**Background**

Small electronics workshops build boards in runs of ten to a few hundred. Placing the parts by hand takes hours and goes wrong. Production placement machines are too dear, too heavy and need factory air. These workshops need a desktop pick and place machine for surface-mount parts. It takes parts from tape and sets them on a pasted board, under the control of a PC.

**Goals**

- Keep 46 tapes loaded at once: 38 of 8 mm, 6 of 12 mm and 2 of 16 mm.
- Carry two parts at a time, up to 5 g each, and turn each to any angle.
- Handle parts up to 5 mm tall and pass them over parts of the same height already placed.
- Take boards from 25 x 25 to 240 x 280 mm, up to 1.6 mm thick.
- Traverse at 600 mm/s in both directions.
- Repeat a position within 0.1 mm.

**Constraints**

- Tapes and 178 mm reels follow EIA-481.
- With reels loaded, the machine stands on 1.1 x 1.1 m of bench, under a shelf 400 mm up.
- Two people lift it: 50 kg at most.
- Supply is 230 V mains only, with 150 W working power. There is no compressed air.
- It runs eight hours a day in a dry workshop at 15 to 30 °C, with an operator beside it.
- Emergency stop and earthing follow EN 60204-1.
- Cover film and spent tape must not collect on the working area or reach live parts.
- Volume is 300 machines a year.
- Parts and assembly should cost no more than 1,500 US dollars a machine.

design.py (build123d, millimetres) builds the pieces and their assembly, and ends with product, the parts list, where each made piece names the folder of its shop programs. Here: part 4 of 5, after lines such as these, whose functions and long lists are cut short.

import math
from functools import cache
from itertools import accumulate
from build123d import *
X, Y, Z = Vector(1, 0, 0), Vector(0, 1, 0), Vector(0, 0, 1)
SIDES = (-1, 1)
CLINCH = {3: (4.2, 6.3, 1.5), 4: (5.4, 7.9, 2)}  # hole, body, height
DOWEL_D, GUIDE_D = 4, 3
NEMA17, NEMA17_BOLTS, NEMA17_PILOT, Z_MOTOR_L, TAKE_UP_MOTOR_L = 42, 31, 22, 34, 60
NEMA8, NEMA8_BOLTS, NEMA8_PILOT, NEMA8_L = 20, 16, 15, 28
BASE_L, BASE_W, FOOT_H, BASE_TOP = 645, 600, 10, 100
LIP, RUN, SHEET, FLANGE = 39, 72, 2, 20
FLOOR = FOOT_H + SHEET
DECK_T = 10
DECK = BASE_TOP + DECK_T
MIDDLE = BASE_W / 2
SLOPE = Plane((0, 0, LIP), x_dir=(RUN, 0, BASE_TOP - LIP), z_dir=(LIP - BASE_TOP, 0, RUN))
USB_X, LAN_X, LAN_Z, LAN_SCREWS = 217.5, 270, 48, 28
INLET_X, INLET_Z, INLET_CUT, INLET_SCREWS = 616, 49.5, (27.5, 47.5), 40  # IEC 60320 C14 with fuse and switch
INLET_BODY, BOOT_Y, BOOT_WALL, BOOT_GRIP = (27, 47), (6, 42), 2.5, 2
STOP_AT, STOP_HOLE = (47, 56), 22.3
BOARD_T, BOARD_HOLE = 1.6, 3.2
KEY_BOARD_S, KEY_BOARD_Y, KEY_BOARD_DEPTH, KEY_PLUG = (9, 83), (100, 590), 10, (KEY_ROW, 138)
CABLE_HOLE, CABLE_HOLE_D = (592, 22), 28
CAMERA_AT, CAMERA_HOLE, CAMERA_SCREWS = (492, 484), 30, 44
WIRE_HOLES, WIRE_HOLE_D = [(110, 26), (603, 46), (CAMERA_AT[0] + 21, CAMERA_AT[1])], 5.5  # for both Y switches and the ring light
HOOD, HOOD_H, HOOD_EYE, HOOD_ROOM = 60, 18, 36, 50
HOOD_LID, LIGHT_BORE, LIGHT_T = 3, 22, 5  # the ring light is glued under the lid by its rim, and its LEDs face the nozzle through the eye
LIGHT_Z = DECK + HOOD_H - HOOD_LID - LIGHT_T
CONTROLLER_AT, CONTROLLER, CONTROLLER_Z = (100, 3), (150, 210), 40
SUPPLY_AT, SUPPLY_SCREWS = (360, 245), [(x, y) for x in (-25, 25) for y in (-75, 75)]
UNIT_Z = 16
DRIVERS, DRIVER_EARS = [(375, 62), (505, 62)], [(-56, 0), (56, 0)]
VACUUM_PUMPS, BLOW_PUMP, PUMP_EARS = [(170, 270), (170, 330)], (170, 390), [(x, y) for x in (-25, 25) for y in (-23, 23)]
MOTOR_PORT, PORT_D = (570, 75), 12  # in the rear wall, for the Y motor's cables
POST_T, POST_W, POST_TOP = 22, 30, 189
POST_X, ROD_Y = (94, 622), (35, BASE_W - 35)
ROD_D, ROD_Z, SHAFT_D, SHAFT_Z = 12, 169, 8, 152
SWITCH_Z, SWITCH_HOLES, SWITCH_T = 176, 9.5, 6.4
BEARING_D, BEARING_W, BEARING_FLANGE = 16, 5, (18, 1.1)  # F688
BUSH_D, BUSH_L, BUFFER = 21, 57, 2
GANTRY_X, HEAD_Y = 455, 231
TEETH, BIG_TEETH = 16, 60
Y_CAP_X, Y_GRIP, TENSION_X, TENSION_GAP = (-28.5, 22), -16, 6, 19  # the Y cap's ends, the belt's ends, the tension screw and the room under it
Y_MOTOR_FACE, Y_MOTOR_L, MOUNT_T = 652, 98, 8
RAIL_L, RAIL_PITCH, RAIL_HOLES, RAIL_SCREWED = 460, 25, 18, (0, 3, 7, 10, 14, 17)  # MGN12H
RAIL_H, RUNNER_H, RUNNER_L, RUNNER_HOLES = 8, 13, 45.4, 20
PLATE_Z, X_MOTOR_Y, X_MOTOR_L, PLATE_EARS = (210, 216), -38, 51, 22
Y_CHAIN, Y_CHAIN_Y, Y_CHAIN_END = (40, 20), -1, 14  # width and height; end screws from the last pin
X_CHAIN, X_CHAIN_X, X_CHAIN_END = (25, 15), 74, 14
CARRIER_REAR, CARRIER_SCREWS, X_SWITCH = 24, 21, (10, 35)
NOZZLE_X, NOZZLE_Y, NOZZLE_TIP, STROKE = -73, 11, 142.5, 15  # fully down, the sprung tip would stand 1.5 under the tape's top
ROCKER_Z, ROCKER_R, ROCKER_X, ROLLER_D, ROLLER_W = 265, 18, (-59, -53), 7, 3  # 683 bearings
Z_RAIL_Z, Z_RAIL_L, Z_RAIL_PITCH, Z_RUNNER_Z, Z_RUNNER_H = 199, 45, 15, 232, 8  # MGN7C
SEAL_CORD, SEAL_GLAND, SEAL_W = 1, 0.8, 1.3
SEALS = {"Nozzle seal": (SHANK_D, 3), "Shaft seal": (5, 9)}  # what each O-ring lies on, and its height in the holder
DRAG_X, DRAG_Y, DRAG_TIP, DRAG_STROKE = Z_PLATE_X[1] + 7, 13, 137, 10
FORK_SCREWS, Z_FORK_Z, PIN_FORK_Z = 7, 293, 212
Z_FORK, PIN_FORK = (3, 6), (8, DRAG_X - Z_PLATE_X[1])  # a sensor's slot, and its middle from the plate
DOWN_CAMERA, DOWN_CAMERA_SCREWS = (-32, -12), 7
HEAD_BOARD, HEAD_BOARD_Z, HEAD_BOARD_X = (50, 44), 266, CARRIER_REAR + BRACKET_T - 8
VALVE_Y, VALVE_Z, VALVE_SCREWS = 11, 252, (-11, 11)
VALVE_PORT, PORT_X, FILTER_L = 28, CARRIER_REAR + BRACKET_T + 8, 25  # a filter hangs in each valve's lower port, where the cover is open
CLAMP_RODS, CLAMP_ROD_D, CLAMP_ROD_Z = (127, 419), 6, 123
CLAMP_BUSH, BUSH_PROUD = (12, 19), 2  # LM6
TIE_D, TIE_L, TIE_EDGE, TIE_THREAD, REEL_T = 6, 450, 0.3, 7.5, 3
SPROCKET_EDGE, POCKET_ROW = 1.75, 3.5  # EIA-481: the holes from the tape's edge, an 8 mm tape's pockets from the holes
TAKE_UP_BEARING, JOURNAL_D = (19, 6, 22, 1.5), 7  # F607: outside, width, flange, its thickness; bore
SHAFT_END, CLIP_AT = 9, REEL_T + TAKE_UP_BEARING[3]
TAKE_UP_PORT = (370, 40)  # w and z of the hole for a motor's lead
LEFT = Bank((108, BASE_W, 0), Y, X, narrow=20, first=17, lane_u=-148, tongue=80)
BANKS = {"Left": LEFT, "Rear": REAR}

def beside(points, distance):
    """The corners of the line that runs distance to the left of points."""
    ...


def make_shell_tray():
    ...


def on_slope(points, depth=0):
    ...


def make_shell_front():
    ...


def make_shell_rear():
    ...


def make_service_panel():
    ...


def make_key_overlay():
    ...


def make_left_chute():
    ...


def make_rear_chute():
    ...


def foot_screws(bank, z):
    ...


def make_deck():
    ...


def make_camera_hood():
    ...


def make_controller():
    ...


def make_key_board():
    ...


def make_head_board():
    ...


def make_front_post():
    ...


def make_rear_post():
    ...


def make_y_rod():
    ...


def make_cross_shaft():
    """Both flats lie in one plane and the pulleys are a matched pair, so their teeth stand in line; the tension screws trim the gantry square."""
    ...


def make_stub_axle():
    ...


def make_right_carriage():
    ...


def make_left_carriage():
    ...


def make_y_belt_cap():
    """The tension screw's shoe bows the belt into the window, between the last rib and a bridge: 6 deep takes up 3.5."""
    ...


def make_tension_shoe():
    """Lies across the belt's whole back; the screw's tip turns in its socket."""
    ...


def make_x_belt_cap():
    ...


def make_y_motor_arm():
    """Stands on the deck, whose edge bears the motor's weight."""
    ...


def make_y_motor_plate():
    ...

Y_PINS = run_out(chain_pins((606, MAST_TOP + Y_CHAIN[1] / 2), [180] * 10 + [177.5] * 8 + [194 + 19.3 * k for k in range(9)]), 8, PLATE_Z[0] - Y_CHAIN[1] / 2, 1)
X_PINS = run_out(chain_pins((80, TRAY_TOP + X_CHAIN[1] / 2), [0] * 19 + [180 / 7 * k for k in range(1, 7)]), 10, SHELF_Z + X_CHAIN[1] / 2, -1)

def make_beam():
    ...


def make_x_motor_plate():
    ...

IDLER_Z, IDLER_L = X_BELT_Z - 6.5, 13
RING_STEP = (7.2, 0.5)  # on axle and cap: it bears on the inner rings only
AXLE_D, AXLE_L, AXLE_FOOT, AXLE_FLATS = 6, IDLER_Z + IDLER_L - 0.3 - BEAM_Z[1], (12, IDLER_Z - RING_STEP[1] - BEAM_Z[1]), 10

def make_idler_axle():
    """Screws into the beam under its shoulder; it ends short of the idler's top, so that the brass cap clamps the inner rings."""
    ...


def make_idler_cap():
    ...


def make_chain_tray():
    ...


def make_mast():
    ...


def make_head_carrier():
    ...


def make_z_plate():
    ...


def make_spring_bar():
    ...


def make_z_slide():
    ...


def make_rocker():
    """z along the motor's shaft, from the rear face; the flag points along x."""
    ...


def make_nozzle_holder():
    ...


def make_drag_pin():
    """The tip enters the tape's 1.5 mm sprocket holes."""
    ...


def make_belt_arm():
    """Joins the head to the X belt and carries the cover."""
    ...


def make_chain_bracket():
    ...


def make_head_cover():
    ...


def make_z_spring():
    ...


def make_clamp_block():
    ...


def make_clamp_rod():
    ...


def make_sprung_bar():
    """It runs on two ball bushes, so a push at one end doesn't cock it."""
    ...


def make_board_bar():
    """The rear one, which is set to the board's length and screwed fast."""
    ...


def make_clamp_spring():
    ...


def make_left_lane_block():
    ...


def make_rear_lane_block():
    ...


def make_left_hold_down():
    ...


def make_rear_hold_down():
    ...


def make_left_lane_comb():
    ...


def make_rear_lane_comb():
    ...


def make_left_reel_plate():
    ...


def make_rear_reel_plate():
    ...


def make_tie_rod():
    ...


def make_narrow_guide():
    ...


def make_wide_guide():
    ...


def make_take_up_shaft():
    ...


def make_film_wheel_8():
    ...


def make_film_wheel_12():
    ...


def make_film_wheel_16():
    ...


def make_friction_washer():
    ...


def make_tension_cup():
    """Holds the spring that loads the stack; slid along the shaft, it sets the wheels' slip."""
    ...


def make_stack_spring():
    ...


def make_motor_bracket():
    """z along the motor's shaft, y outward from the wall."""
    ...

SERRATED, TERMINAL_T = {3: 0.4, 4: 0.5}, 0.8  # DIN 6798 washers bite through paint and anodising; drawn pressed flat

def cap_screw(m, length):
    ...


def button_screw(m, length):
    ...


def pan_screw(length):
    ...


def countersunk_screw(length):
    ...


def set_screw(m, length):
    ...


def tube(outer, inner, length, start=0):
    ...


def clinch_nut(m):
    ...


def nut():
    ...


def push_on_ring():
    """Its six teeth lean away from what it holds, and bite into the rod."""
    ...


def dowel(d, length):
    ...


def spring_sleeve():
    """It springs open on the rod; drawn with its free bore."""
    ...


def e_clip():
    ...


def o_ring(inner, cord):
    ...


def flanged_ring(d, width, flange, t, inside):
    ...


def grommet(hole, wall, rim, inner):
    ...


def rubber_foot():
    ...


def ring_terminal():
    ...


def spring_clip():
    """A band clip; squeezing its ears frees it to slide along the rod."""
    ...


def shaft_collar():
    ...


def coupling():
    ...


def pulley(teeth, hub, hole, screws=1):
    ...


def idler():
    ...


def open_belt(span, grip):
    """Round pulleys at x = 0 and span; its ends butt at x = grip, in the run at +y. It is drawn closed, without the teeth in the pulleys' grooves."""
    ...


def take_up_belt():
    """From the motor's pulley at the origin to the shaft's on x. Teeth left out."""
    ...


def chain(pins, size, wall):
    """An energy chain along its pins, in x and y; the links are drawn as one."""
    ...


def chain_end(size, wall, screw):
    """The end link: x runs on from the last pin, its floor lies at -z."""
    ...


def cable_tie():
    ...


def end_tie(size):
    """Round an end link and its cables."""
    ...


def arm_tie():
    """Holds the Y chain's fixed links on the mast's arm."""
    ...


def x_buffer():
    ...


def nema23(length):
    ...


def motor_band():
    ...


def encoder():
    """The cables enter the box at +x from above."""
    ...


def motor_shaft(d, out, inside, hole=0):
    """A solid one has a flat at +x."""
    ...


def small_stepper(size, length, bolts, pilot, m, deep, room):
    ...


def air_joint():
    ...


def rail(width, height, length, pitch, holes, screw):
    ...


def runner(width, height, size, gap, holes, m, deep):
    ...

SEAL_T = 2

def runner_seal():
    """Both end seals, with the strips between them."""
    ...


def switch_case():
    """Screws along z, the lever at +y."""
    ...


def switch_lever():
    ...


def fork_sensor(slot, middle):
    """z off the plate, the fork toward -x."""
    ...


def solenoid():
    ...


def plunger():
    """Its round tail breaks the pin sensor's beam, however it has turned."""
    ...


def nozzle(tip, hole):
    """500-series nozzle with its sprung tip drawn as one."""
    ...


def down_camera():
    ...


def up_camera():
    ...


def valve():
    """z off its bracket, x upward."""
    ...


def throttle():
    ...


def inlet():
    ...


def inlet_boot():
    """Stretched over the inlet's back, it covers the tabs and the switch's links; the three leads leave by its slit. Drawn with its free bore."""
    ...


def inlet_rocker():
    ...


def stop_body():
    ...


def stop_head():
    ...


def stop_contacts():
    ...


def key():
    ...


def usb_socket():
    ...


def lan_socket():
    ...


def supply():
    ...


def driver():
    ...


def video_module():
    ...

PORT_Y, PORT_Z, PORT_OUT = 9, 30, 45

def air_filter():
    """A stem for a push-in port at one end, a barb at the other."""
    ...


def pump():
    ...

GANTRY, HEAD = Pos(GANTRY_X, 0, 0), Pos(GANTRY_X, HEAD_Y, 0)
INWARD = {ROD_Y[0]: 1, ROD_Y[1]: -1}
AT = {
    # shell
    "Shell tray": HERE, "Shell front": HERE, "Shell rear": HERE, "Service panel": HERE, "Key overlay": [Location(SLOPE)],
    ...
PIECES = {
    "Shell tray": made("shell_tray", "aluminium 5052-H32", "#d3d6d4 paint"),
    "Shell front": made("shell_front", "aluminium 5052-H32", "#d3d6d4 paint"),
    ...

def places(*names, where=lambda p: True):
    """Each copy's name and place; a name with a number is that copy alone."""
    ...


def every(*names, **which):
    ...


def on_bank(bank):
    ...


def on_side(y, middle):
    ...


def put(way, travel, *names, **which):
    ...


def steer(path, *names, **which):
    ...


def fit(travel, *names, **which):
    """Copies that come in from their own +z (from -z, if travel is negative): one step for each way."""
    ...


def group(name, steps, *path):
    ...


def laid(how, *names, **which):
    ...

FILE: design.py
def spot(copy, point=(0, 0, 0)):
    return (places(copy)[copy] * Pos(point)).position


# ---------------------------------------------------------------- order of assembly
def shell_of(p):
    """The shell piece that a clinched part sits in."""
    return "Shell tray-1" if not SHEET * 2 < p.Y < BASE_W - FLANGE or p.Y < FLANGE or p.Z <= FLOOR else "Shell front-1" if p.X < BASE_L / 2 else "Shell rear-1"


CLINCHED = ("Flange nut", "Floor nut", "Wall nut", "Panel nut", "Inlet nut", "Key standoff", "Controller standoff", "Unit standoff", "Chute standoff")
NORMAL = SLOPE.z_dir


def base_steps():
    clinched = lambda shell: [{"put": [shell]}, *[step for names, travel in ((CLINCHED[:5], 4), (CLINCHED[5:], -32)) for step in fit(travel, *names, where=lambda p: shell_of(p) == shell)]]
    return [
        *clinched("Shell tray-1"), *group("front", clinched("Shell front-1"), -X * 100), *group("rear", clinched("Shell rear-1"), X * 30),
        put(-Z, 5, "Foot"), *fit(16, "Foot screw"), put(NORMAL, 5, "Key overlay"),
        *group("keys", [{"put": ["Key board-1"]}, put(NORMAL, 5, "Yellow key", "Green key", "Red key")], -NORMAL * 15, X * 30, Z * 16.5, X * 90, -Y * 20, Z * 70),
        put(-NORMAL, 95, "Key board screw"),  # through the floor's slots
        put(NORMAL, 20, "Stop button collar", "Stop button head"), steer([-NORMAL * 14, X * 80, Z * 100], "Stop button contacts"),
        put(-Y, 35, "Mains inlet", "Mains rocker"), *fit(12, "Inlet screw"), steer([Y * 28, Z * 80], "Inlet boot"),
        put(Z, 100, "Power supply", "Vacuum pump", "Blow pump", "Video module"), steer([Z * 16, -Y * 120], "Stepper driver"), *fit(8, "Supply screw", "Unit screw"),
        *[step for names in (every("Earth washer")[:-1], every("Earth terminal")[:-1], ["Earth screw"]) for step in fit(8, *names)],
        *group("controller", [{"put": ["Controller-1"]}, put(Z, 5, "USB socket")], Z, X * 30, -Y * 220), *fit(8, "Controller screw"),  # as the drivers, through the service opening
        *group("panel", [{"put": ["Service panel-1"]}, put(Y, 5, "Network socket"), *fit(8, "Socket screw")], -Y * 32), *fit(3, "Panel washer"), *fit(8, "Panel screw"),
        steer([Z, -Y * 22, Z * 90], "Left chute"), steer([Z, -X * 22, Z * 90], "Rear chute"), *fit(8, "Chute screw"), *fit(6, "Wall grommet", "Motor grommet"),
    ]


def deck_steps():
    return [
        {"put": ["Deck-1"]}, put(Z, 10, "Post dowel"), put(Z, 10, "Front post", "Rear post"), *fit(22, "Post screw"), *fit(-7, "Bearing outer ring", "Bearing inner ring"),
        *[step for name in ("Earth washer-4", "Earth terminal-4", "Deck earth screw") for step in fit(8, name)], put(Z, 14, "Wire grommet"), put(-Z, 5, "Up camera"), *fit(10, "Up camera screw"),
        *group("hood", [{"put": ["Camera hood-1"]}, put(-Z, 16, "Ring light")], Z * 5), *fit(24, "Hood screw"),
        *[put(Z, 5, *[f"{name} {piece}" for name in BANKS]) for piece in ("lane block", "lane comb")], *fit(22, "Lane bolt"), *fit(8, "Comb screw"),
        put(Z, 5, "Left hold down", "Rear hold down"), *fit(8, "Lane screw"),
        *group("board clamp", [
            {"put": ["Board bar-1"]}, put(X, 60, "Clamp rod"), *fit(6, "Bar set screw"), put(-X, 260, "Spring clip-3", "Spring clip-4"),
            *group("sprung bar", [{"put": ["Sprung bar-1"]}, put(-X, 19, "Clamp bush")], -X * 255), put(-X, 235, "Clamp spring"),
            put(-X, 165, "Spring sleeve"), put(-X, 130, "Spring clip-1", "Spring clip-2"), put(-X, 14, "Clamp block-1", "Clamp block-2"), put(X, 14, "Clamp block-3", "Clamp block-4"), *fit(7, "Rod set screw")], Z * 30),
        *fit(14, "Clamp block screw"),
    ]


def slide_steps(k):
    mine = dict(where=on_side(HEAD_Y + SIDES[k - 1], HEAD_Y))
    return [
        put(-X, 10, "Z rail", "Z runner", **mine),
        *[{**put(-X, 12, *screws), "aside": {f"Z runner-{k}": [0, 0, z]}} for screws, z in ((every("Z rail screw", **mine)[:2], 4), (every("Z rail screw", **mine)[2:], -12))],
        *group(f"slide {k}", [
            {"put": [f"Z slide-{k}"]}, steer([Z * 14, -X * 20], "Nozzle motor", "Hollow shaft", "Air joint", **mine), *fit(7, "Nozzle motor screw", **mine),
            *group(f"holder {k}", [{"put": [f"Nozzle holder-{k}"]}, laid("opened", *SEALS, **mine)], -Z * 10),  # the O-rings are folded into their grooves
            *fit(5, "Holder set screw", **mine)], -X * 15),
        *fit(7, "Slide screw", **mine),
    ]


def head_steps():
    return [
        {"put": ["Z plate-1"]}, put(X, 16, "Z motor", "Z motor shaft"), *fit(10, "Z motor screw"), put(X, 5, "Head carrier"), *fit(12, "Z plate screw-1", "Z plate screw-2"),
        put(-Z, 60, "Solenoid", "Plunger"), *fit(9, "Solenoid screw"), put(-Z, 6, "Drag pin"), put(-Z, 5, "Down camera"), *fit(12, "Down camera screw"),
        put(X, 5, "Belt arm"), *fit(12, "Z plate screw-3", "Z plate screw-4"),
        *group("rocker", [{"put": ["Rocker-1"]}, *fit(3, "Roller shim"), *fit(3, "Roller inner ring", "Roller outer ring"), *fit(10, "Roller screw")], -X * 10), *fit(7, "Rocker set screw"),
        steer([Z * 12], "Fork sensor"), steer([Y * 25], "Pin sensor"), *fit(7, "Fork screw"),
        *slide_steps(1), *slide_steps(2),
        *group("spring bar", [{"put": ["Spring bar-1"]}, put(Z, 11, "Spring guide"), put(Z, 35, "Z spring")], -Z * 45), *fit(16, "Spring bar screw"),
        put(-Z, 5, "Limit switch-3", "Switch lever-3"), put(-Z, 5, "Limit switch-4", "Switch lever-4"), *fit(12, "X switch screw"), *fit(8, "X buffer"),
    ]


def gantry_steps():
    right, left = (dict(where=on_side(y, MIDDLE)) for y in ROD_Y)
    carriages = [step for name, mine in (("Right carriage", right), ("Left carriage", left)) for step in group(name, [{"put": [f"{name}-1"]}, put(X, 60, "Ball bush", **mine), *fit(4, "Bush set screw", **mine), put(-Z, 12, "Tension shoe", **mine)], Z * 70)]
    return [
        *carriages, put(Z, 35, "Buffer ring"), put(-X, 560, "Y rod"), *fit(26, "Rod clamp screw"),
        *fit(-55, "Stub axle"), put(-Y, 650, "Cross shaft"), *fit(22, "Pulley-1", "Pulley-2", "Pulley-3"), put(Y, 48, "Pulley-4"), put(Y, 14, "Coupling"),
        *fit(6, *every("Pulley set screw")[:4]), *fit(6, *every("Pulley lock screw")[:4]), laid("threaded", "Y belt"),
        *[steer([-Z * 3, -INWARD[y] * Y * 25], "Y belt cap", **mine) for y, mine in zip(ROD_Y, (right, left))], *fit(18, "Y cap screw"),
        put(Z, 5, "Tension nut"), *fit(22, "Tension screw"),
        put(X, 5, "Y motor arm"), *fit(18, "Arm screw"), put(Y, 5, "Y motor plate"), *fit(16, "Y plate screw"),
        put(Y, 25, "Y motor", "Y motor shaft", "Y motor band", "Y encoder"), *fit(14, "Y motor screw"), *fit(7, "Coupling set screw"),
        put(-Y, 5, "Limit switch-1", "Switch lever-1"), put(-Y, 5, "Limit switch-2", "Switch lever-2"), *fit(12, "Y switch screw"),
        *group("beam", [
            {"put": ["Beam-1"]}, put(-Z, 5, "X rail", "X runner", "Runner seal"), *fit(14, "X rail screw"),
            *group("head", head_steps(), -X * 60), *fit(10, "Carrier screw")], Z * 90), *fit(16, "Beam screw"),
        *group("X drive", [
            {"put": ["X motor plate-1"]}, put(-Z, 26, "X motor", "X motor shaft", "X motor band", "X encoder"), *fit(12, "X motor screw"), put(Z, 22, "Pulley-5"), *fit(6, "Pulley set screw-5", "Pulley lock screw-5"),
            put(-Z, 5, "Y chain end-2"), *fit(8, "Plate end screw")], Z * 0.5, -Y * 60), *fit(14, "X plate screw"),
        put(Z, 9, "Idler axle"), put(Z, 15, "Idler", "Idler inner ring"), put(Z, 5, "Idler cap"), *fit(12, "Idler screw"), laid("threaded", "X belt"), steer([X * 3, Z * 22, X * 30], "X belt cap"), *fit(13, "X cap screw"),
        *group("tray", [{"put": ["Chain tray-1"]}, *fit(4, "Tray nut")], X * 10), *fit(8, "Tray screw"), put(Z, 5, "X chain end-1"), *fit(8, "Tray end screw"),
        *group("valves", [
            {"put": ["Chain bracket-1"]}, *fit(-10, "Head standoff"), put(-X, 5, "Head board"), *fit(8, "Head board screw"), put(X, 5, "Valve"), *fit(22, "Valve screw"), *fit(6, "Throttle"), put(-Z, 9, "Air filter"),
            put(Z, 5, "X chain end-2"), *fit(8, "Shelf end screw")], X, Z * 130), steer([X * 10, -Y * 55, Z * 140], "Bracket screw"),
        put(X, 5, "Mast"), *fit(12, "Mast screw"), put(Z, 5, "Y chain end-1"), *fit(8, "Mast end screw"),
        laid("opened", "Y chain", "X chain"),  # they are snapped onto their end links
        laid("tied", "Cable tie", "Arm tie", "Y end tie", "X end tie"), put(Z, 140, "Head cover"), *fit(10, "Cover screw"), put(-Z, 8, "Large nozzle", "Small nozzle"),
    ]


def bank_steps(name, bank):
    mine = dict(where=on_bank(bank))
    far = lambda at: TIE_L + SHAFT_END + 2 - (at.position - bank.origin).dot(bank.along)
    threaded = lambda *names: [put(bank.along, round(far(at)), copy) for copy, at in sorted(places(*names, **mine).items(), key=lambda item: -round(far(item[1]), 1))]
    plates = every(f"{name} reel plate")
    guides = [put(bank.along, round(far(at)), *every("Narrow guide", "Wide guide", where=lambda p: on_bank(bank)(p) and abs((p - at.position).dot(bank.along)) < 1))
              for at in places("Narrow guide", "Wide guide", where=lambda p: on_bank(bank)(p) and p.Z > DECK).values()]
    first, last = (dict(where=lambda p, s=s: on_bank(bank)(p) and s * ((p - bank.origin).dot(bank.along) - TIE_L / 2) > 0) for s in SIDES)
    stack = [
        {"put": every("Take-up shaft", **mine)}, put(-bank.along, 26, "Shaft collar", **mine), *fit(6, "Collar set screw", **mine),
        *threaded("Friction washer", "Film wheel 8", "Film wheel 12", "Film wheel 16", "Stack spring", "Tension cup"), *fit(22, "Cup set screw", **mine),
        *threaded("Big pulley"), *fit(12, "Big pulley set screw", **mine),
    ]
    drive = [
        {"put": every("Motor bracket", **mine)}, put(-bank.along, 26, "Take-up motor", "Take-up motor shaft", **mine), *fit(8, "Take-up motor screw", **mine),
        put(bank.along, 22, "Small pulley", **mine), *fit(8, "Small pulley set screw", **mine),
    ]
    return [
        *group(f"{name} bank", [
            {"put": plates[:1]}, put(bank.along, 5, "Tie rod", **mine), *fit(10, "Tie screw", **first), put(bank.along, TIE_L, "Guide ring", **first), *guides, put(bank.along, 120, "Guide ring", **last),
            *group(f"{name} stack", stack, bank.along * 12), laid("threaded", "Take-up belt", **mine), put(bank.along, 12, plates[1]), *fit(10, "Tie screw", **last),
            *fit(-12, "Flanged outer ring", "Flanged inner ring", **mine), put(-Z, 12, "E-clip", **mine)], Z * 170),
        *fit(12, "Reel plate screw", where=lambda p: p in foot_screws(bank, DECK + REEL_T)),
        *group(f"{name} take-up drive", drive, bank.out * 9 + Z * 19, -bank.along * 25, bank.out * 150, Z * 150), *fit(10, "Wall screw", **mine),
    ]


# ---------------------------------------------------------------- cables and hoses
PLUGS = {"supply": (140, 188), "drive power": (140, 164), "head motors": (131, 128), "head signals": (143, 128), "Y signals": (133, 82), "X signals": (143, 82), "network": (138, 52), "video": (98, 12), "rear limit": (76, 8), "front limit": (22, 8),
         "stop": (8, 50), "keys": (10, 135), "light": (24, 202), "blow": (40, 202), "vacuum 2": (56, 202), "vacuum 1": (82, 202), "left take-up": (100, 202), "rear take-up": (122, 202)}
HEAD_PLUGS = {"motors": (15, 16.8), "signals": (-4, 16.8), "sensor 1": (7, 6), "sensor 2": (-7, 6), "valve 1": (20.5, 4.5), "valve 2": (-20.5, 4.5), "nozzle 1": (18, -2.5), "nozzle 2": (-18, -2.5),
              "Z fork": (6, -2.5), "pin fork": (-6, -2.5), "solenoid": (-20, -9.5), "limits": (-10, -9.5), "video": (0, -9.5), "camera": (11, -9.5), "Z motor": (0, -17)}
MAST_WAY = [(592, 22, 88), (592, 22.5, 102), (593, 21.5, 113), (599, 13.5, 122), (611, 7, 126.5), (628, 5, 131), (650, 5, 141), (674, 5, 164), (682.5, 5, 204), (682.5, 5, 236), (682.5, 5, 252), (692, 5, 274), (697, 5, 296), (683, 5, 318), (658, 5, 324), (632, 5, 313)]


def cable(d, *runs, finish="black rubber"):
    """runs: (body, points) from one end to the other."""
    bodies, points = zip(*[(body, Vector(p)) for body, spots in runs for p in spots])
    ways = [(b - a).normalized() for a, b in zip(points, points[1:])]
    return {"d": d, "finish": finish, "through": [[body, list(p), list((a + b).normalized())] for body, p, a, b in zip(bodies, points, ways[:1] + ways, ways + ways[-1:])]}


def pair(body, points, pins, apart, tags):
    """The two leads of a coil or a switch: from the plug's pins, side by side, to a tag each."""
    runs = [shifted(points[:2], pins * s / 2) + shifted(points[2:-1], apart * 0.8 * s) + shifted(points[-1:], tags * s / 2) for s in SIDES]
    return [cable(1.3, (body, run), finish=finish) for run, finish in zip(runs, ("black plastic", "red plastic"))]


def plug(name, rise=14):
    """Up out of a plug on the controller."""
    x, y, _ = Vector(CONTROLLER_AT) + Vector(PLUGS[name])
    return [(x, y, CONTROLLER_Z + BOARD_T), (x, y, CONTROLLER_Z + BOARD_T + rise)]


def head_plug(name):
    """Out of a plug on the head board, in the head's frame."""
    x, y = HEAD_PLUGS[name]
    return [(HEAD_BOARD_X - BOARD_T - out, -x, HEAD_BOARD_Z + y) for out in (0, 6)]


def terminal(k, x):
    """Down into a terminal of driver k."""
    return [(DRIVERS[k][0] + x, DRIVERS[k][1] + 44, UNIT_Z + z) for z in (32, 18)]


def supply_terminal(x):
    return [(SUPPLY_AT[0] + x, SUPPLY_AT[1] - 100, FLOOR + z) for z in (26, 14)]


def in_head(points):
    return [(HEAD * Pos(p)).position for p in points]


def through_y_chain(start, out, y):
    """From start in the base up the mast and through the Y chain; out: toward the outside of its bend."""
    way = [(p[0], p[2]) for p in MAST_WAY]
    mast = [(q.X, p[1] + y, q.Y) for p, q in zip(MAST_WAY, beside(way, -out))]
    pins = [(q.X, Y_CHAIN_Y + y, q.Y) for q in beside(Y_PINS, -out)]
    return ("frame", [*start, *mast, *pins[:16:3], *pins[17:19]]), ("gantry", [*pins[19:29], pins[31], pins[-1], *[(GANTRY_X + x, 3 + y, PLATE_Z[0] - 10 - out) for x in (-24, 28)]])


def to_head(start, out, y, x, up):
    """On through the X chain; x and up: the line's place in it."""
    frame_run, (_, run) = through_y_chain(start, out, y)
    pins = [(GANTRY_X + X_CHAIN_X + x, q.X, q.Y) for q in beside(X_PINS, up)]
    over_screws = lambda pin: Vector(pin) + Vector(0, -X_CHAIN_END, 1.7)
    turn = [(GANTRY_X + 52 - y / 2, 6 + y, 204 - out), (GANTRY_X + 70 + x, 22 + y / 2, 214 + (up - out) / 2), (GANTRY_X + X_CHAIN_X + x, 46, pins[0][2] + 2), over_screws(pins[0])]
    return frame_run, ("gantry", run + turn + pins[:19:6] + [pins[19]]), ("head", pins[20:28] + [pins[30], pins[-2], pins[-1], over_screws(pins[-1])])


def to_x_motor(start, out, y):
    aside = 1.5 * y + 12
    return *through_y_chain(start, out, y), ("gantry", [(GANTRY_X + 47 + aside, -13 + aside, 194 - out), (GANTRY_X + 48 + aside, -30 + aside, 184 - out), *[(GANTRY_X + x, X_MOTOR_Y + aside, z) for x, z in ((36, 172), (33, 160))]])


UNDER_CHUTES = [(430, 170, 40), (434, 380, 26), (455, 430, 20), (482, 462, 22)]


def shifted(points, shift):
    return [Vector(p) + Vector(shift) for p in points]


def base_cables():
    inlet = lambda x, z: [(INLET_X + x, y, INLET_Z + z) for y in (32, BOOT_Y[1] + 1)]
    earth = lambda k: [spot(f"Earth terminal-{k}", (x, 0, 2.2)) for x in (25, 17)]
    up_post = lambda x, s: [(x + s * out, 18.4, z) for out, z in ((11, 140), (11, 157), (5, 163.5), (-4, 163.5))] + [(x - s * 9, 16.8, SWITCH_Z - 8)]
    along = lambda y, z: [(575, y - 8, z - 4), (520, y, z), (440, y + 4, z)]
    leads = [
        (2.5, "brown plastic", [*inlet(-7, -11), (600, 70, 52), *along(100, 70), (402, 138, 58), *supply_terminal(38)]),
        (2.5, "blue plastic", [*inlet(7, -11), (610, 74, 56), *along(103, 74), (394, 138, 62), *supply_terminal(28)]),
        (2.5, "#9fc131 plastic", [*inlet(0, -15), (613, 51, 24), *earth(3)]),
        (2.5, "#9fc131 plastic", [*earth(1)[::-1], (579, 52, 26), (572, 72, 60), (520, 98, 78), (440, 106, 78), (386, 138, 66), *supply_terminal(18)]),
        (2.5, "#9fc131 plastic", [*earth(2)[::-1], (596, 52, 26), (590, 74, 40), (606, 96, 54), (620, 76, 72), (614, 64, 88), *earth(4)]),
        (3, "red plastic", [*shifted(plug("supply"), -Y * 2.5), (262, 184, 72), (305, 152, 62), *supply_terminal(-38)]),
        (3, "black plastic", [*shifted(plug("supply"), Y * 2.5), (262, 192, 76), (312, 154, 66), *supply_terminal(-28)]),
        (6, "red plastic", [*plug("drive power"), (262, 156, 74), (322, 114, 68), *terminal(0, -36)]),
        (6, "red plastic", [*terminal(0, -29)[::-1], (368, 104, 64), (446, 104, 64), *terminal(1, -36)]),
        (4, "grey plastic", [*plug("Y signals"), (240, 92, 72), (266, 98, 80), (340, 106, 74), *terminal(0, -14)]),
        (4, "grey plastic", [*plug("X signals"), (268, 80, 80), (296, 80, 82), (440, 96, 82), (468, 101, 78), *terminal(1, -14)]),
        (4, "blue plastic", [*[Vector(plug("network", 7)[1]) + X * x for x in (2, 18)], (LAN_X - 2, 52, LAN_Z), (LAN_X, 40, LAN_Z), (LAN_X, 28, LAN_Z)]),
        (4, "black rubber", [*plug("stop"), (96, 62, 68), (84, 70, 52), (76, 66, 42), on_slope([(STOP_AT[0], STOP_AT[1] + 8)], 41)[0]]),
        (5, "grey plastic", [*plug("keys"), (100, KEY_PLUG[1], 66), (76, KEY_PLUG[1], 56), *on_slope([KEY_PLUG], 24), *on_slope([KEY_PLUG], KEY_BOARD_DEPTH + BOARD_T)]),
        (3, "black rubber", [*plug("front limit"), (113, 23, 80), (*WIRE_HOLES[0], 98), (*WIRE_HOLES[0], 112), (107, 20, 124), *up_post(POST_X[0], 1)]),
        (3, "black rubber", [*plug("rear limit"), (196, 24, 80), (220, 30, 84), (570, 46, 84), (599, 46, 88), (*WIRE_HOLES[1], 98), (*WIRE_HOLES[1], 112), (605, 36, 124), (608, 19, 132), *up_post(POST_X[1], -1)]),
        (3, "black rubber", [*plug("video"), (218, 30, 82), (240, 42, 86), (380, 110, 86), (410, 130, 76), *shifted(UNDER_CHUTES, (-6, 0, 0)), (530, 500, 26), (546, 512, 28), (546, 521, 28)]),
        (3, "black rubber", [(*CAMERA_AT, 55), (*CAMERA_AT, 47), (510, 488, 34), (556, 506, 28), (558, 521, 28)]),
        (3, "black rubber", [*plug("light"), (140, 222, 80), (262, 240, 76), (278, 270, 60), (285, 390, 28), (310, 420, 22), (440, 440, 20), (486, 448, 32), (511, 468, 50), *[(*WIRE_HOLES[2], z) for z in (76, BASE_TOP, LIGHT_Z)]]),
    ]
    pairs = []
    for name, (x, y) in zip(("vacuum 1", "vacuum 2", "blow"), VACUUM_PUMPS + [BLOW_PUMP]):
        pairs += pair("frame", [*plug(name), (x - 50, 228, 64), (x - 66, y - 18, 46), (x - 62, y - 2, UNIT_Z + 22), (x - 52, y, UNIT_Z + 22)], X * 2.5, X, Z * 20)
    for (name, bank), way in zip(BANKS.items(), ((476, 480, 22), (490, 456, 20))):
        w, z = TAKE_UP_PORT
        leads.append((3, "black rubber", [*plug(f"{name.lower()} take-up"), (250, 240, 62), (280, 390, 24), (420, 425, 18), way, *[bank.at(u, w, z + rise) for u, rise in ((-40, -2), (0, 0), (14, 0), (23, 4), (26, 11))]]))
    for d, x, side in ((5, 30, -3), (4, 14, 3)):
        outside = [(590, 562, 68), (BASE_L - 8, *MOTOR_PORT), (BASE_L + 6, *MOTOR_PORT), (668, 596, 80), (650, 660, 98), (POST_X[1], 725, SHAFT_Z - 33), (POST_X[1], Y_MOTOR_FACE + Y_MOTOR_L - 1, SHAFT_Z - 33)]
        leads.append((d, "black rubber", [*terminal(0, x)[::-1], (DRIVERS[0][0] + x + 14, 126, 64), *shifted(UNDER_CHUTES + [(530, 505, 42)], (0, 0, side + 3)), *shifted(outside[:-2], (0, 0, side)), *shifted(outside[-2:], (side, 0, 0))]))
    return [cable(d, ("frame", points), finish=finish) for d, finish, points in leads] + pairs


def chain_cables():
    def line(d, start, places, end):
        """places: in the Y chain and in the X chain."""
        out, y = places[:2]
        return cable(d, *to_head([*start, (500, 30 + y, 68 - out), (568, 22 + y, 68 - out)], *places), ("head", in_head(end)))

    port = lambda x, y, aside: [(x + PORT_OUT, y + PORT_Y, UNIT_Z + PORT_Z), (x + 80, y + PORT_Y, 48), (x + 104 + aside, y - 24, 72), (290 + aside, 160, 82), (330 + aside, 110, 86)]
    into_valve = lambda y: [(48, y, 293), (39, y, 289), (PORT_X, y, VALVE_Z + VALVE_PORT)]
    into_board = lambda name: [(x, head_plug(name)[0][1], z) for x, z in ((11.5, 304.5), (3.5, 301.5), (0.5, 293.5), (3.5, 286))] + head_plug(name)[::-1]  # the jacket ends at the end link, and loose cores make this turn
    return [
        cable(5, *to_x_motor([*terminal(1, 30)[::-1], (548, 88, 60), (580, 34, 60)], 3.4, -6.2)),
        cable(4, *to_x_motor([*terminal(1, 14)[::-1], (534, 88, 58), (570, 26, 58)], 0, -10)),
        line(7, [*plug("head signals", 18), (272, 118, 76)], (3.4, 7.4, -6.9, -1.9), [(62, 1, 310), (47, -5, 306.5), (28, 0, 305.5), *into_board("signals")]),
        line(7, [*plug("head motors", 22), (266, 110, 80)], (3.4, 0.2, 0.2, -1.9), [(68, -4, 310), (48, -12.5, 305.5), (28, -13, 305), *into_board("motors")]),
        line(3, [(574, 521, 28), (572, 508, 28), (530, 490, 20), *shifted(UNDER_CHUTES[::-1], (5, 0, -3)), (436, 110, 72)], (-3, 7.5, -3.4, 3.6),
             [(64, -3, 303.5), (47, -8.5, 302.7), (26, -6.5, 302.7), (10, -5.5, 297), (3, -5.5, 280), (4, -2, 262), *head_plug("video")[::-1]]),
        line(4, port(*VACUUM_PUMPS[0], -5), (-3, -1.3, 5.8, -3.4), [(79, -5, 309), (68, -17, 298), *into_valve(-VALVE_Y)]),
        line(4, port(*VACUUM_PUMPS[1], 0), (-3, 3, 4.6, 3.4), [(77, -3, 301), (70, -5, 289), (58, 6, 289), *into_valve(VALVE_Y)]),
        line(4, port(*BLOW_PUMP, 5), (-3, -5.6, 8.4, 0.2), [(84, -7, 304), (74, -22, 286), (56, -24, 264), (50, -VALVE_Y - 4.5, VALVE_Z)]),
    ]


def head_cables():
    down = lambda name, s: [*head_plug(name), (-2, s * 20, 242), (-22, s * 27, 238), (-27, s * 29, 222)]
    leads = [
        (3, [*head_plug("Z motor"), (-12, 0, 252)]),
        (1.5, [*head_plug("Z fork"), (0, -8, 272), (-7, -5, 290), (-18, 0, 297), (-42, 5, 301), (-52, 3, 302), (-56, 0, Z_FORK_Z + 2.5)]),
        (1.5, [*down("pin fork", 1), (-30, 27, 212), (-38, 21, 212), (-40, DRAG_Y + 3, PIN_FORK_Z)]),
        (3, [*down("camera", -1), (-27, -29, 190), (-30, -28, 178), (DOWN_CAMERA[0], DOWN_CAMERA[1] - 11, 174)]),
        (3, [(50, -VALVE_Y + 4.5, VALVE_Z), (50, VALVE_Y - 4.5, VALVE_Z)]),
    ]
    runs = pair("head", in_head([*down("solenoid", 1), (-27, 29, 190), (-27, 24, 179), (DRAG_X + 7, DRAG_Y, 174)]), Y * 2, Y, Y * 8)
    for k, s in enumerate(SIDES, 1):
        runs += pair("head", in_head([*shifted(head_plug("limits"), -Y * s), (6, s * 12, 246), (12, s * 27, 240), (21, s * 29, 226), (22, s * 29, 192), (22, s * 26, 183), (16, s * 20, 183), (X_SWITCH[0], s * 22, 184), (X_SWITCH[0], s * (X_SWITCH[1] - 9), 185.8)]), Y * 2, Y, X * 16 * s)
        runs += pair("head", in_head([*head_plug(f"valve {k}"), (14, s * 28, 270), (30, s * 27, 266), (35, s * (VALVE_Y + 7.5), 264)]), Z * 2, Z, Z * 6)
        barb = VALVE_Z - VALVE_PORT - FILTER_L
        hose = [(PORT_X, s * VALVE_Y, barb), (PORT_X, s * VALVE_Y, barb - 6), (42, s * 20, barb - 18), (49, s * 29, barb - 6), (46, s * 28.5, 226), (32, s * 28, 246), (10, s * 27.5, 250), (-54, s * 27, 251)]
        runs += [
            cable(3, ("head", in_head([*head_plug(f"sensor {k}"), (4, s * 16, 266), (6, s * 25, 257), hose[-2]])), finish="clear"),
            cable(4, ("head", in_head(hose)), (f"slide {k}", in_head([(-76, s * 16, 252), (NOZZLE_X, s * NOZZLE_Y, 236), (NOZZLE_X, s * NOZZLE_Y, 228)])), finish="clear"),
            cable(3, ("head", in_head([*head_plug(f"nozzle {k}"), (-4, s * 24.5, 245), (-54, s * 25.5, 243)])), (f"slide {k}", in_head([(-73, s * 28, 210), (NOZZLE_X, s * 21, 200)]))),
        ]
    return [cable(d, ("head", in_head(points))) for d, points in leads] + runs


if __name__ == "__main__":
    assembly = Compound(children=[
        *[p * make_shell_tray() for p in AT["Shell tray"]],  # Shell tray
        *[p * make_shell_front() for p in AT["Shell front"]],  # Shell front
        *[p * make_shell_rear() for p in AT["Shell rear"]],  # Shell rear
        *[p * make_service_panel() for p in AT["Service panel"]],  # Service panel
        *[p * make_key_overlay() for p in AT["Key overlay"]],  # Key overlay
        *[p * clinch_nut(4) for p in AT["Flange nut"]],  # Flange nut
        *[p * clinch_nut(4) for p in AT["Floor nut"]],  # Floor nut
        *[p * clinch_nut(4) for p in AT["Wall nut"]],  # Wall nut
        *[p * clinch_nut(3) for p in AT["Panel nut"]],  # Panel nut
        *[p * tube(CLINCH[3][0], 3, 10) for p in AT["Key standoff"]],  # Key standoff
        *[p * tube(CLINCH[3][0], 3, 30) for p in AT["Controller standoff"]],  # Controller standoff
        *[p * tube(CLINCH[3][0], 3, 6) for p in AT["Unit standoff"]],  # Unit standoff
        *[p * tube(CLINCH[3][0], 3, 10) for p in AT["Chute standoff"]],  # Chute standoff
        *[p * tube(CLINCH[3][0], 3, 8) for p in AT["Head standoff"]],  # Head standoff
        *[p * rubber_foot() for p in AT["Foot"]],  # Foot
        *[p * cap_screw(4, 10) for p in AT["Foot screw"]],  # Foot screw
        *[p * tube(6, 3.2, SERRATED[3]) for p in AT["Panel washer"]],  # Panel washer
        *[p * pan_screw(6) for p in AT["Panel screw"]],  # Panel screw
        *[p * pan_screw(6) for p in AT["Socket screw"]],  # Socket screw
        *[p * lan_socket() for p in AT["Network socket"]],  # Network socket
        *[p * inlet() for p in AT["Mains inlet"]],  # Mains inlet
        *[p * inlet_rocker() for p in AT["Mains rocker"]],  # Mains rocker
        *[p * inlet_boot() for p in AT["Inlet boot"]],  # Inlet boot
        *[p * countersunk_screw(8) for p in AT["Inlet screw"]],  # Inlet screw
        *[p * clinch_nut(3) for p in AT["Inlet nut"]],  # Inlet nut
        *[p * stop_body() for p in AT["Stop button collar"]],  # Stop button collar
        *[p * stop_head() for p in AT["Stop button head"]],  # Stop button head
        *[p * stop_contacts() for p in AT["Stop button contacts"]],  # Stop button contacts
        *[p * make_key_board() for p in AT["Key board"]],  # Key board
        *[p * make_controller() for p in AT["Controller"]],  # Controller
        *[p * make_head_board() for p in AT["Head board"]],  # Head board
        *[p * key() for p in AT["Yellow key"]],  # Yellow key
        *[p * key() for p in AT["Green key"]],  # Green key
        *[p * key() for p in AT["Red key"]],  # Red key
        *[p * cap_screw(3, 6) for p in AT["Key board screw"]],  # Key board screw
        *[p * cap_screw(3, 6) for p in AT["Controller screw"]],  # Controller screw
        *[p * usb_socket() for p in AT["USB socket"]],  # USB socket
        *[p * supply() for p in AT["Power supply"]],  # Power supply
        *[p * button_screw(4, 6) for p in AT["Supply screw"]],  # Supply screw
        *[p * driver() for p in AT["Stepper driver"]],  # Stepper driver
        *[p * pump() for p in AT["Vacuum pump"]],  # Vacuum pump
        *[p * pump() for p in AT["Blow pump"]],  # Blow pump
        *[p * air_filter() for p in AT["Air filter"]],  # Air filter
        *[p * video_module() for p in AT["Video module"]],  # Video module
        *[p * cap_screw(3, 6) for p in AT["Unit screw"]],  # Unit screw
        *[p * tube(8, 4.3, SERRATED[4]) for p in AT["Earth washer"]],  # Earth washer
        *[p * ring_terminal() for p in AT["Earth terminal"]],  # Earth terminal
        *[p * cap_screw(4, 5) for p in AT["Earth screw"]],  # Earth screw
        *[p * cap_screw(4, 6) for p in AT["Deck earth screw"]],  # Deck earth screw
        *[p * make_left_chute() for p in AT["Left chute"]],  # Left chute
        *[p * make_rear_chute() for p in AT["Rear chute"]],  # Rear chute
        *[p * button_screw(3, 6) for p in AT["Chute screw"]],  # Chute screw
        *[p * grommet(PORT_D, SHEET, 2, 8) for p in AT["Wall grommet"]],  # Wall grommet
        *[p * grommet(PORT_D + 4, SHEET, 2, 13) for p in AT["Motor grommet"]],  # Motor grommet
        *[p * make_deck() for p in AT["Deck"]],  # Deck
        *[p * cap_screw(4, 10) for p in AT["Deck screw"]],  # Deck screw
        *[p * grommet(CABLE_HOLE_D, DECK_T, 3, 25) for p in AT["Deck grommet"]],  # Deck grommet
        *[p * grommet(WIRE_HOLE_D, DECK_T, 1, 3.4) for p in AT["Wire grommet"]],  # Wire grommet
        *[p * up_camera() for p in AT["Up camera"]],  # Up camera
        *[p * cap_screw(3, 8) for p in AT["Up camera screw"]],  # Up camera screw
        *[p * make_camera_hood() for p in AT["Camera hood"]],  # Camera hood
        *[p * tube(HOOD_ROOM - 1, LIGHT_BORE, LIGHT_T) for p in AT["Ring light"]],  # Ring light
        *[p * cap_screw(3, 20) for p in AT["Hood screw"]],  # Hood screw
        *[p * make_clamp_block() for p in AT["Clamp block"]],  # Clamp block
        *[p * cap_screw(3, 10) for p in AT["Clamp block screw"]],  # Clamp block screw
        *[p * make_clamp_rod() for p in AT["Clamp rod"]],  # Clamp rod
        *[p * set_screw(3, 5) for p in AT["Rod set screw"]],  # Rod set screw
        *[p * make_sprung_bar() for p in AT["Sprung bar"]],  # Sprung bar
        *[p * tube(CLAMP_BUSH[0], CLAMP_ROD_D + 0.02, CLAMP_BUSH[1]) for p in AT["Clamp bush"]],  # Clamp bush
        *[p * make_board_bar() for p in AT["Board bar"]],  # Board bar
        *[p * set_screw(3, 4) for p in AT["Bar set screw"]],  # Bar set screw
        *[p * make_clamp_spring() for p in AT["Clamp spring"]],  # Clamp spring
        *[p * spring_sleeve() for p in AT["Spring sleeve"]],  # Spring sleeve
        *[p * spring_clip() for p in AT["Spring clip"]],  # Spring clip
        *[p * make_front_post() for p in AT["Front post"]],  # Front post
        *[p * make_rear_post() for p in AT["Rear post"]],  # Rear post
        *[p * dowel(DOWEL_D, 16) for p in AT["Post dowel"]],  # Post dowel
        *[p * cap_screw(5, 20) for p in AT["Post screw"]],  # Post screw
        *[p * cap_screw(4, 20) for p in AT["Rod clamp screw"]],  # Rod clamp screw

        *[p * flanged_ring(BEARING_D, BEARING_W, *BEARING_FLANGE, 10.8) for p in AT["Bearing outer ring"]],  # Bearing outer ring
        *[p * tube(10.6, SHAFT_D, BEARING_W) for p in AT["Bearing inner ring"]],  # Bearing inner ring
        *[p * make_y_rod() for p in AT["Y rod"]],  # Y rod
        *[p * o_ring(ROD_D - 0.5, BUFFER) for p in AT["Buffer ring"]],  # Buffer ring
        *[p * make_stub_axle() for p in AT["Stub axle"]],  # Stub axle
        *[p * make_cross_shaft() for p in AT["Cross shaft"]],  # Cross shaft
        *[p * pulley(TEETH, 18, SHAFT_D, screws=2) for p in AT["Pulley"]],  # Pulley
        *[p * set_screw(4, 5) for p in AT["Pulley set screw"]],  # Pulley set screw
        *[p * set_screw(4, 5) for p in AT["Pulley lock screw"]],  # Pulley lock screw
        *[p * open_belt(POST_X[1] - POST_X[0], GANTRY_X + Y_GRIP - POST_X[0]) for p in AT["Y belt"]],  # Y belt
        *[p * coupling() for p in AT["Coupling"]],  # Coupling
        *[p * set_screw(4, 5) for p in AT["Coupling set screw"]],  # Coupling set screw
        *[p * make_y_motor_arm() for p in AT["Y motor arm"]],  # Y motor arm
        *[p * cap_screw(4, 16) for p in AT["Arm screw"]],  # Arm screw
        *[p * make_y_motor_plate() for p in AT["Y motor plate"]],  # Y motor plate
        *[p * cap_screw(4, 12) for p in AT["Y plate screw"]],  # Y plate screw
        *[p * nema23(Y_MOTOR_L) for p in AT["Y motor"]],  # Y motor
        *[p * motor_shaft(SHAFT_D, 23, 20) for p in AT["Y motor shaft"]],  # Y motor shaft
        *[p * motor_band() for p in AT["Y motor band"]],  # Y motor band
        *[p * encoder() for p in AT["Y encoder"]],  # Y encoder
        *[p * cap_screw(5, 12) for p in AT["Y motor screw"]],  # Y motor screw
        *[p * nema23(X_MOTOR_L) for p in AT["X motor"]],  # X motor
        *[p * motor_shaft(SHAFT_D, 24, 20) for p in AT["X motor shaft"]],  # X motor shaft
        *[p * motor_band() for p in AT["X motor band"]],  # X motor band
        *[p * encoder() for p in AT["X encoder"]],  # X encoder
        *[p * cap_screw(5, 10) for p in AT["X motor screw"]],  # X motor screw
        *[p * switch_case() for p in AT["Limit switch"]],  # Limit switch
        *[p * switch_lever() for p in AT["Switch lever"]],  # Switch lever
        *[p * cap_screw(2, 10) for p in AT["Y switch screw"]],  # Y switch screw
        *[p * make_mast() for p in AT["Mast"]],  # Mast
        *[p * cap_screw(4, 10) for p in AT["Mast screw"]],  # Mast screw
        *[p * cable_tie() for p in AT["Cable tie"]],  # Cable tie
        *[p * arm_tie() for p in AT["Arm tie"]],  # Arm tie
        *[p * end_tie(Y_CHAIN) for p in AT["Y end tie"]],  # Y end tie
        *[p * end_tie(X_CHAIN) for p in AT["X end tie"]],  # X end tie
        *[p * chain(tuple(Y_PINS), Y_CHAIN, 2.5) for p in AT["Y chain"]],  # Y chain
        *[p * chain_end(Y_CHAIN, 2.5, Y_CHAIN_END) for p in AT["Y chain end"]],  # Y chain end
        *[p * button_screw(3, 5) for p in AT["Mast end screw"]],  # Mast end screw
        *[p * button_screw(3, 6) for p in AT["Plate end screw"]],  # Plate end screw
        *[p * make_right_carriage() for p in AT["Right carriage"]],  # Right carriage
        *[p * make_left_carriage() for p in AT["Left carriage"]],  # Left carriage
        *[p * tube(BUSH_D, ROD_D + 0.02, BUSH_L) for p in AT["Ball bush"]],  # Ball bush
        *[p * set_screw(3, 3) for p in AT["Bush set screw"]],  # Bush set screw
        *[p * make_y_belt_cap() for p in AT["Y belt cap"]],  # Y belt cap
        *[p * cap_screw(2.5, 16) for p in AT["Y cap screw"]],  # Y cap screw
        *[p * make_tension_shoe() for p in AT["Tension shoe"]],  # Tension shoe
        *[p * cap_screw(4, 20) for p in AT["Tension screw"]],  # Tension screw
        *[p * nut() for p in AT["Tension nut"]],  # Tension nut
        *[p * make_beam() for p in AT["Beam"]],  # Beam
        *[p * cap_screw(4, 10) for p in AT["Beam screw"]],  # Beam screw
        *[p * rail(12, RAIL_H, RAIL_L, RAIL_PITCH, RAIL_HOLES, (3.5, 6, 4.5)) for p in AT["X rail"]],  # X rail
        *[p * cap_screw(3, 8) for p in AT["X rail screw"]],  # X rail screw
        *[p * make_x_motor_plate() for p in AT["X motor plate"]],  # X motor plate
        *[p * cap_screw(4, 12) for p in AT["X plate screw"]],  # X plate screw
        *[p * make_idler_axle() for p in AT["Idler axle"]],  # Idler axle
        *[p * idler() for p in AT["Idler"]],  # Idler
        *[p * tube(RING_STEP[0] + 0.2, AXLE_D, IDLER_L) for p in AT["Idler inner ring"]],  # Idler inner ring
        *[p * make_idler_cap() for p in AT["Idler cap"]],  # Idler cap
        *[p * button_screw(3, 10) for p in AT["Idler screw"]],  # Idler screw
        *[p * open_belt(ROD_Y[1] - X_MOTOR_Y, HEAD_Y - X_MOTOR_Y) for p in AT["X belt"]],  # X belt
        *[p * make_chain_tray() for p in AT["Chain tray"]],  # Chain tray
        *[p * cap_screw(3, 6) for p in AT["Tray screw"]],  # Tray screw
        *[p * chain(tuple(X_PINS), X_CHAIN, 2) for p in AT["X chain"]],  # X chain
        *[p * chain_end(X_CHAIN, 2, X_CHAIN_END) for p in AT["X chain end"]],  # X chain end
        *[p * clinch_nut(3) for p in AT["Tray nut"]],  # Tray nut
        *[p * button_screw(3, 5) for p in AT["Tray end screw"]],  # Tray end screw
        *[p * button_screw(3, 5) for p in AT["Shelf end screw"]],  # Shelf end screw
        *[p * runner(12, RAIL_H, (RUNNER_L - 2 * SEAL_T, 27, RUNNER_H), 3, (RUNNER_HOLES, RUNNER_HOLES), 3, 3.5) for p in AT["X runner"]],  # X runner
        *[p * runner_seal() for p in AT["Runner seal"]],  # Runner seal
        *[p * make_head_carrier() for p in AT["Head carrier"]],  # Head carrier
        *[p * cap_screw(3, 6) for p in AT["Carrier screw"]],  # Carrier screw
        *[p * x_buffer() for p in AT["X buffer"]],  # X buffer
        *[p * cap_screw(2, 10) for p in AT["X switch screw"]],  # X switch screw
        *[p * make_z_plate() for p in AT["Z plate"]],  # Z plate
        *[p * cap_screw(3, 8) for p in AT["Z plate screw"]],  # Z plate screw
        *[p * make_belt_arm() for p in AT["Belt arm"]],  # Belt arm
        *[p * make_x_belt_cap() for p in AT["X belt cap"]],  # X belt cap
        *[p * cap_screw(2.5, 12) for p in AT["X cap screw"]],  # X cap screw
        *[p * small_stepper(NEMA17, Z_MOTOR_L, NEMA17_BOLTS, NEMA17_PILOT, 3, 4.5, 15) for p in AT["Z motor"]],  # Z motor
        *[p * motor_shaft(5, 14, 15) for p in AT["Z motor shaft"]],  # Z motor shaft
        *[p * cap_screw(3, 6) for p in AT["Z motor screw"]],  # Z motor screw
        *[p * make_rocker() for p in AT["Rocker"]],  # Rocker
        *[p * set_screw(3, 5) for p in AT["Rocker set screw"]],  # Rocker set screw
        *[p * tube(4.4, 3.05, 0.5) for p in AT["Roller shim"]],  # Roller shim
        *[p * tube(4.3, 3, ROLLER_W) for p in AT["Roller inner ring"]],  # Roller inner ring
        *[p * tube(ROLLER_D, 4.5, ROLLER_W - 0.2, 0.1) for p in AT["Roller outer ring"]],  # Roller outer ring
        *[p * cap_screw(3, 8) for p in AT["Roller screw"]],  # Roller screw
        *[p * rail(7, 4.8, Z_RAIL_L, Z_RAIL_PITCH, 3, (2.4, 4.2, 2.3)) for p in AT["Z rail"]],  # Z rail
        *[p * cap_screw(2, 6) for p in AT["Z rail screw"]],  # Z rail screw
        *[p * runner(7, 4.8, (22.5, 17, Z_RUNNER_H), 1.5, (8, 12), 2, 2.5) for p in AT["Z runner"]],  # Z runner
        *[p * make_z_slide() for p in AT["Z slide"]],  # Z slide
        *[p * cap_screw(2, 5) for p in AT["Slide screw"]],  # Slide screw
        *[p * make_spring_bar() for p in AT["Spring bar"]],  # Spring bar
        *[p * cap_screw(3, 12) for p in AT["Spring bar screw"]],  # Spring bar screw
        *[p * dowel(GUIDE_D, 40) for p in AT["Spring guide"]],  # Spring guide
        *[p * make_z_spring() for p in AT["Z spring"]],  # Z spring
        *[p * small_stepper(NEMA8, NEMA8_L, NEMA8_BOLTS, NEMA8_PILOT, 2, 2.5, NEMA8_L) for p in AT["Nozzle motor"]],  # Nozzle motor
        *[p * motor_shaft(5, 12, NEMA8_L + 6, 2.5) for p in AT["Hollow shaft"]],  # Hollow shaft
        *[p * air_joint() for p in AT["Air joint"]],  # Air joint
        *[p * cap_screw(2, 5) for p in AT["Nozzle motor screw"]],  # Nozzle motor screw
        *[p * make_nozzle_holder() for p in AT["Nozzle holder"]],  # Nozzle holder
        *[p * set_screw(3, 3) for p in AT["Holder set screw"]],  # Holder set screw
        *[p * o_ring(6.8, SEAL_CORD) for p in AT["Nozzle seal"]],  # Nozzle seal
        *[p * o_ring(4.8, SEAL_CORD) for p in AT["Shaft seal"]],  # Shaft seal
        *[p * nozzle(3.5, 1.7) for p in AT["Large nozzle"]],  # Large nozzle
        *[p * nozzle(1.5, 1) for p in AT["Small nozzle"]],  # Small nozzle
        *[p * solenoid() for p in AT["Solenoid"]],  # Solenoid
        *[p * plunger() for p in AT["Plunger"]],  # Plunger
        *[p * make_drag_pin() for p in AT["Drag pin"]],  # Drag pin
        *[p * cap_screw(3, 5) for p in AT["Solenoid screw"]],  # Solenoid screw
        *[p * fork_sensor(*Z_FORK) for p in AT["Fork sensor"]],  # Fork sensor
        *[p * fork_sensor(*PIN_FORK) for p in AT["Pin sensor"]],  # Pin sensor
        *[p * cap_screw(2, 5) for p in AT["Fork screw"]],  # Fork screw
        *[p * down_camera() for p in AT["Down camera"]],  # Down camera
        *[p * cap_screw(2.5, 10) for p in AT["Down camera screw"]],  # Down camera screw
        *[p * make_chain_bracket() for p in AT["Chain bracket"]],  # Chain bracket
        *[p * cap_screw(3, 8) for p in AT["Bracket screw"]],  # Bracket screw
        *[p * cap_screw(3, 6) for p in AT["Head board screw"]],  # Head board screw
        *[p * valve() for p in AT["Valve"]],  # Valve
        *[p * cap_screw(2.5, 20) for p in AT["Valve screw"]],  # Valve screw
        *[p * throttle() for p in AT["Throttle"]],  # Throttle
        *[p * make_head_cover() for p in AT["Head cover"]],  # Head cover
        *[p * pan_screw(8) for p in AT["Cover screw"]],  # Cover screw
        *[p * make_left_lane_block() for p in AT["Left lane block"]],  # Left lane block
        *[p * make_left_hold_down() for p in AT["Left hold down"]],  # Left hold down
        *[p * make_left_lane_comb() for p in AT["Left lane comb"]],  # Left lane comb
        *[p * make_left_reel_plate() for p in AT["Left reel plate"]],  # Left reel plate
        *[p * make_rear_lane_block() for p in AT["Rear lane block"]],  # Rear lane block
        *[p * make_rear_hold_down() for p in AT["Rear hold down"]],  # Rear hold down
        *[p * make_rear_lane_comb() for p in AT["Rear lane comb"]],  # Rear lane comb
        *[p * make_rear_reel_plate() for p in AT["Rear reel plate"]],  # Rear reel plate
        *[p * cap_screw(4, 12) for p in AT["Lane bolt"]],  # Lane bolt
        *[p * button_screw(2.5, 5) for p in AT["Comb screw"]],  # Comb screw
        *[p * button_screw(2.5, 5) for p in AT["Lane screw"]],  # Lane screw
        *[p * cap_screw(4, 10) for p in AT["Reel plate screw"]],  # Reel plate screw
        *[p * make_tie_rod() for p in AT["Tie rod"]],  # Tie rod
        *[p * pan_screw(8) for p in AT["Tie screw"]],  # Tie screw
        *[p * make_narrow_guide() for p in AT["Narrow guide"]],  # Narrow guide
        *[p * make_wide_guide() for p in AT["Wide guide"]],  # Wide guide
        *[p * push_on_ring() for p in AT["Guide ring"]],  # Guide ring
        *[p * make_take_up_shaft() for p in AT["Take-up shaft"]],  # Take-up shaft
        *[p * flanged_ring(*TAKE_UP_BEARING, 12) for p in AT["Flanged outer ring"]],  # Flanged outer ring
        *[p * tube(11.8, JOURNAL_D, TAKE_UP_BEARING[1]) for p in AT["Flanged inner ring"]],  # Flanged inner ring
        *[p * e_clip() for p in AT["E-clip"]],  # E-clip
        *[p * shaft_collar() for p in AT["Shaft collar"]],  # Shaft collar
        *[p * set_screw(4, 5) for p in AT["Collar set screw"]],  # Collar set screw
        *[p * make_film_wheel_8() for p in AT["Film wheel 8"]],  # Film wheel 8
        *[p * make_film_wheel_12() for p in AT["Film wheel 12"]],  # Film wheel 12
        *[p * make_film_wheel_16() for p in AT["Film wheel 16"]],  # Film wheel 16
        *[p * make_friction_washer() for p in AT["Friction washer"]],  # Friction washer
        *[p * make_stack_spring() for p in AT["Stack spring"]],  # Stack spring
        *[p * make_tension_cup() for p in AT["Tension cup"]],  # Tension cup
        *[p * set_screw(4, 12) for p in AT["Cup set screw"]],  # Cup set screw
        *[p * pulley(BIG_TEETH, 28, SHAFT_D) for p in AT["Big pulley"]],  # Big pulley
        *[p * set_screw(4, 10) for p in AT["Big pulley set screw"]],  # Big pulley set screw
        *[p * make_motor_bracket() for p in AT["Motor bracket"]],  # Motor bracket
        *[p * button_screw(4, 8) for p in AT["Wall screw"]],  # Wall screw
        *[p * small_stepper(NEMA17, TAKE_UP_MOTOR_L, NEMA17_BOLTS, NEMA17_PILOT, 3, 4.5, 15) for p in AT["Take-up motor"]],  # Take-up motor
        *[p * motor_shaft(5, 24, 15) for p in AT["Take-up motor shaft"]],  # Take-up motor shaft
        *[p * button_screw(3, 6) for p in AT["Take-up motor screw"]],  # Take-up motor screw
        *[p * pulley(TEETH, 18, 5) for p in AT["Small pulley"]],  # Small pulley
        *[p * set_screw(4, 6) for p in AT["Small pulley set screw"]],  # Small pulley set screw
        *[p * take_up_belt() for p in AT["Take-up belt"]],  # Take-up belt
    ])

    NOZZLES = {1: "Large nozzle", 2: "Small nozzle"}
    LEVERS = {1: ("frame", "Right carriage-1"), 2: ("frame", "Right carriage-1"), 3: ("head", "Right carriage-1"), 4: ("head", "Left carriage-1")}
    BY_NOZZLE = {k: dict(where=on_side(HEAD_Y + s, HEAD_Y)) for k, s in enumerate(SIDES, 1)}
    WHEELS = {copy: name for name, bank in BANKS.items() for copy in every("Film wheel 8", "Film wheel 12", "Film wheel 16", where=on_bank(bank))}
    HOLE = LEFT.at(LEFT.lane_u + 18, LEFT.lanes[6][0] + LEFT.lanes[6][1] / 2 - SPROCKET_EDGE, 0)
    POCKET = HOLE - X * POCKET_ROW - Y * 6
    over = lambda point, x, y: {"Y": point[0] - x - GANTRY_X, "X": point[1] - y - HEAD_Y}
    down_to = lambda z: math.degrees(math.asin((NOZZLE_TIP - z) / ROCKER_R))
    product = {
        "name": "Desktop SMD pick and place machine",
        "yearly": 300,
        "pieces": PIECES,
        "bodies": {
            "frame": ["Shell tray-1"],
            "gantry": every("Right carriage", "Left carriage", "Ball bush", "Bush set screw", "Y belt cap", "Y cap screw", "Tension shoe", "Tension screw", "Tension nut", "Beam", "Beam screw", "X rail", "X rail screw", "X motor plate", "X plate screw",
                            "X motor", "X motor band", "X encoder", "X motor screw", "Idler axle", "Idler inner ring", "Idler cap", "Idler screw", "X belt", "Chain tray", "Tray screw", "X chain", "X chain end-1",
                            "Tray nut", "Tray end screw", "Y chain end-2", "Plate end screw", "X end tie-1", "Y end tie"),
            "head": every("X runner", "Runner seal", "Head carrier", "Carrier screw", "X buffer", "Limit switch-3", "Limit switch-4", "X switch screw", "Z plate", "Z plate screw",
                          "Belt arm", "X belt cap", "X cap screw", "Z motor", "Z motor screw", "Z rail", "Z rail screw", "Spring bar", "Spring bar screw", "Spring guide", "Z spring", "Solenoid",
                          "Solenoid screw", "Fork sensor", "Pin sensor", "Fork screw", "Down camera", "Down camera screw", "Chain bracket", "Bracket screw", "Head board", "Head standoff", "Head board screw", "Valve",
                          "Valve screw", "Throttle", "Air filter", "Head cover", "Cover screw", "X chain end-2", "Shelf end screw", "X end tie-2"),
            "cross shaft": every("Cross shaft", "Coupling", "Coupling set screw", "Y motor shaft") + every("Pulley", "Pulley set screw", "Pulley lock screw", "Bearing inner ring", where=lambda p: p.X > GANTRY_X + BUSH_L),
            **{f"Y idler {k}": every("Stub axle", "Pulley", "Pulley set screw", "Pulley lock screw", "Bearing inner ring", where=lambda p: p.X < 2 * POST_X[0] and abs(p.Y - y) < POST_W) for k, y in enumerate(ROD_Y, 1)},
            "X rotor": every("X motor shaft", "Pulley-5", "Pulley set screw-5", "Pulley lock screw-5"),
            "X idler": every("Idler"),
            "rocker": every("Z motor shaft", "Rocker", "Rocker set screw", "Roller shim", "Roller inner ring", "Roller screw"),
            **{f"roller {k}": [f"Roller outer ring-{k}"] for k in NOZZLES},
            **{f"slide {k}": every("Z runner", "Z slide", "Slide screw", "Nozzle motor", "Air joint", "Nozzle motor screw", **BY_NOZZLE[k]) for k in NOZZLES},
            **{f"nozzle {k}": every("Hollow shaft", "Nozzle holder", "Holder set screw", *SEALS, NOZZLES[k], **BY_NOZZLE[k]) for k in NOZZLES},
            "drag pin": every("Plunger", "Drag pin"),
            **{f"{name} take-up": every("Take-up shaft", "Flanged inner ring", "E-clip", "Shaft collar", "Collar set screw", "Friction washer", "Stack spring",
                                        "Tension cup", "Cup set screw", "Big pulley", "Big pulley set screw", where=on_bank(bank)) for name, bank in BANKS.items()},
            **{f"{name} rotor": every("Take-up motor shaft", "Small pulley", "Small pulley set screw", where=on_bank(bank)) for name, bank in BANKS.items()},
            **{copy.lower(): [copy] for copy in WHEELS},
            **{f"lever {k}": [f"Switch lever-{k}"] for k in LEVERS},
            "board clamp": every("Sprung bar", "Clamp bush"),
            "rear bar": every("Board bar", "Bar set screw"),
            "stop button": ["Stop button head-1"],
            "mains switch": ["Mains rocker-1"],
        },
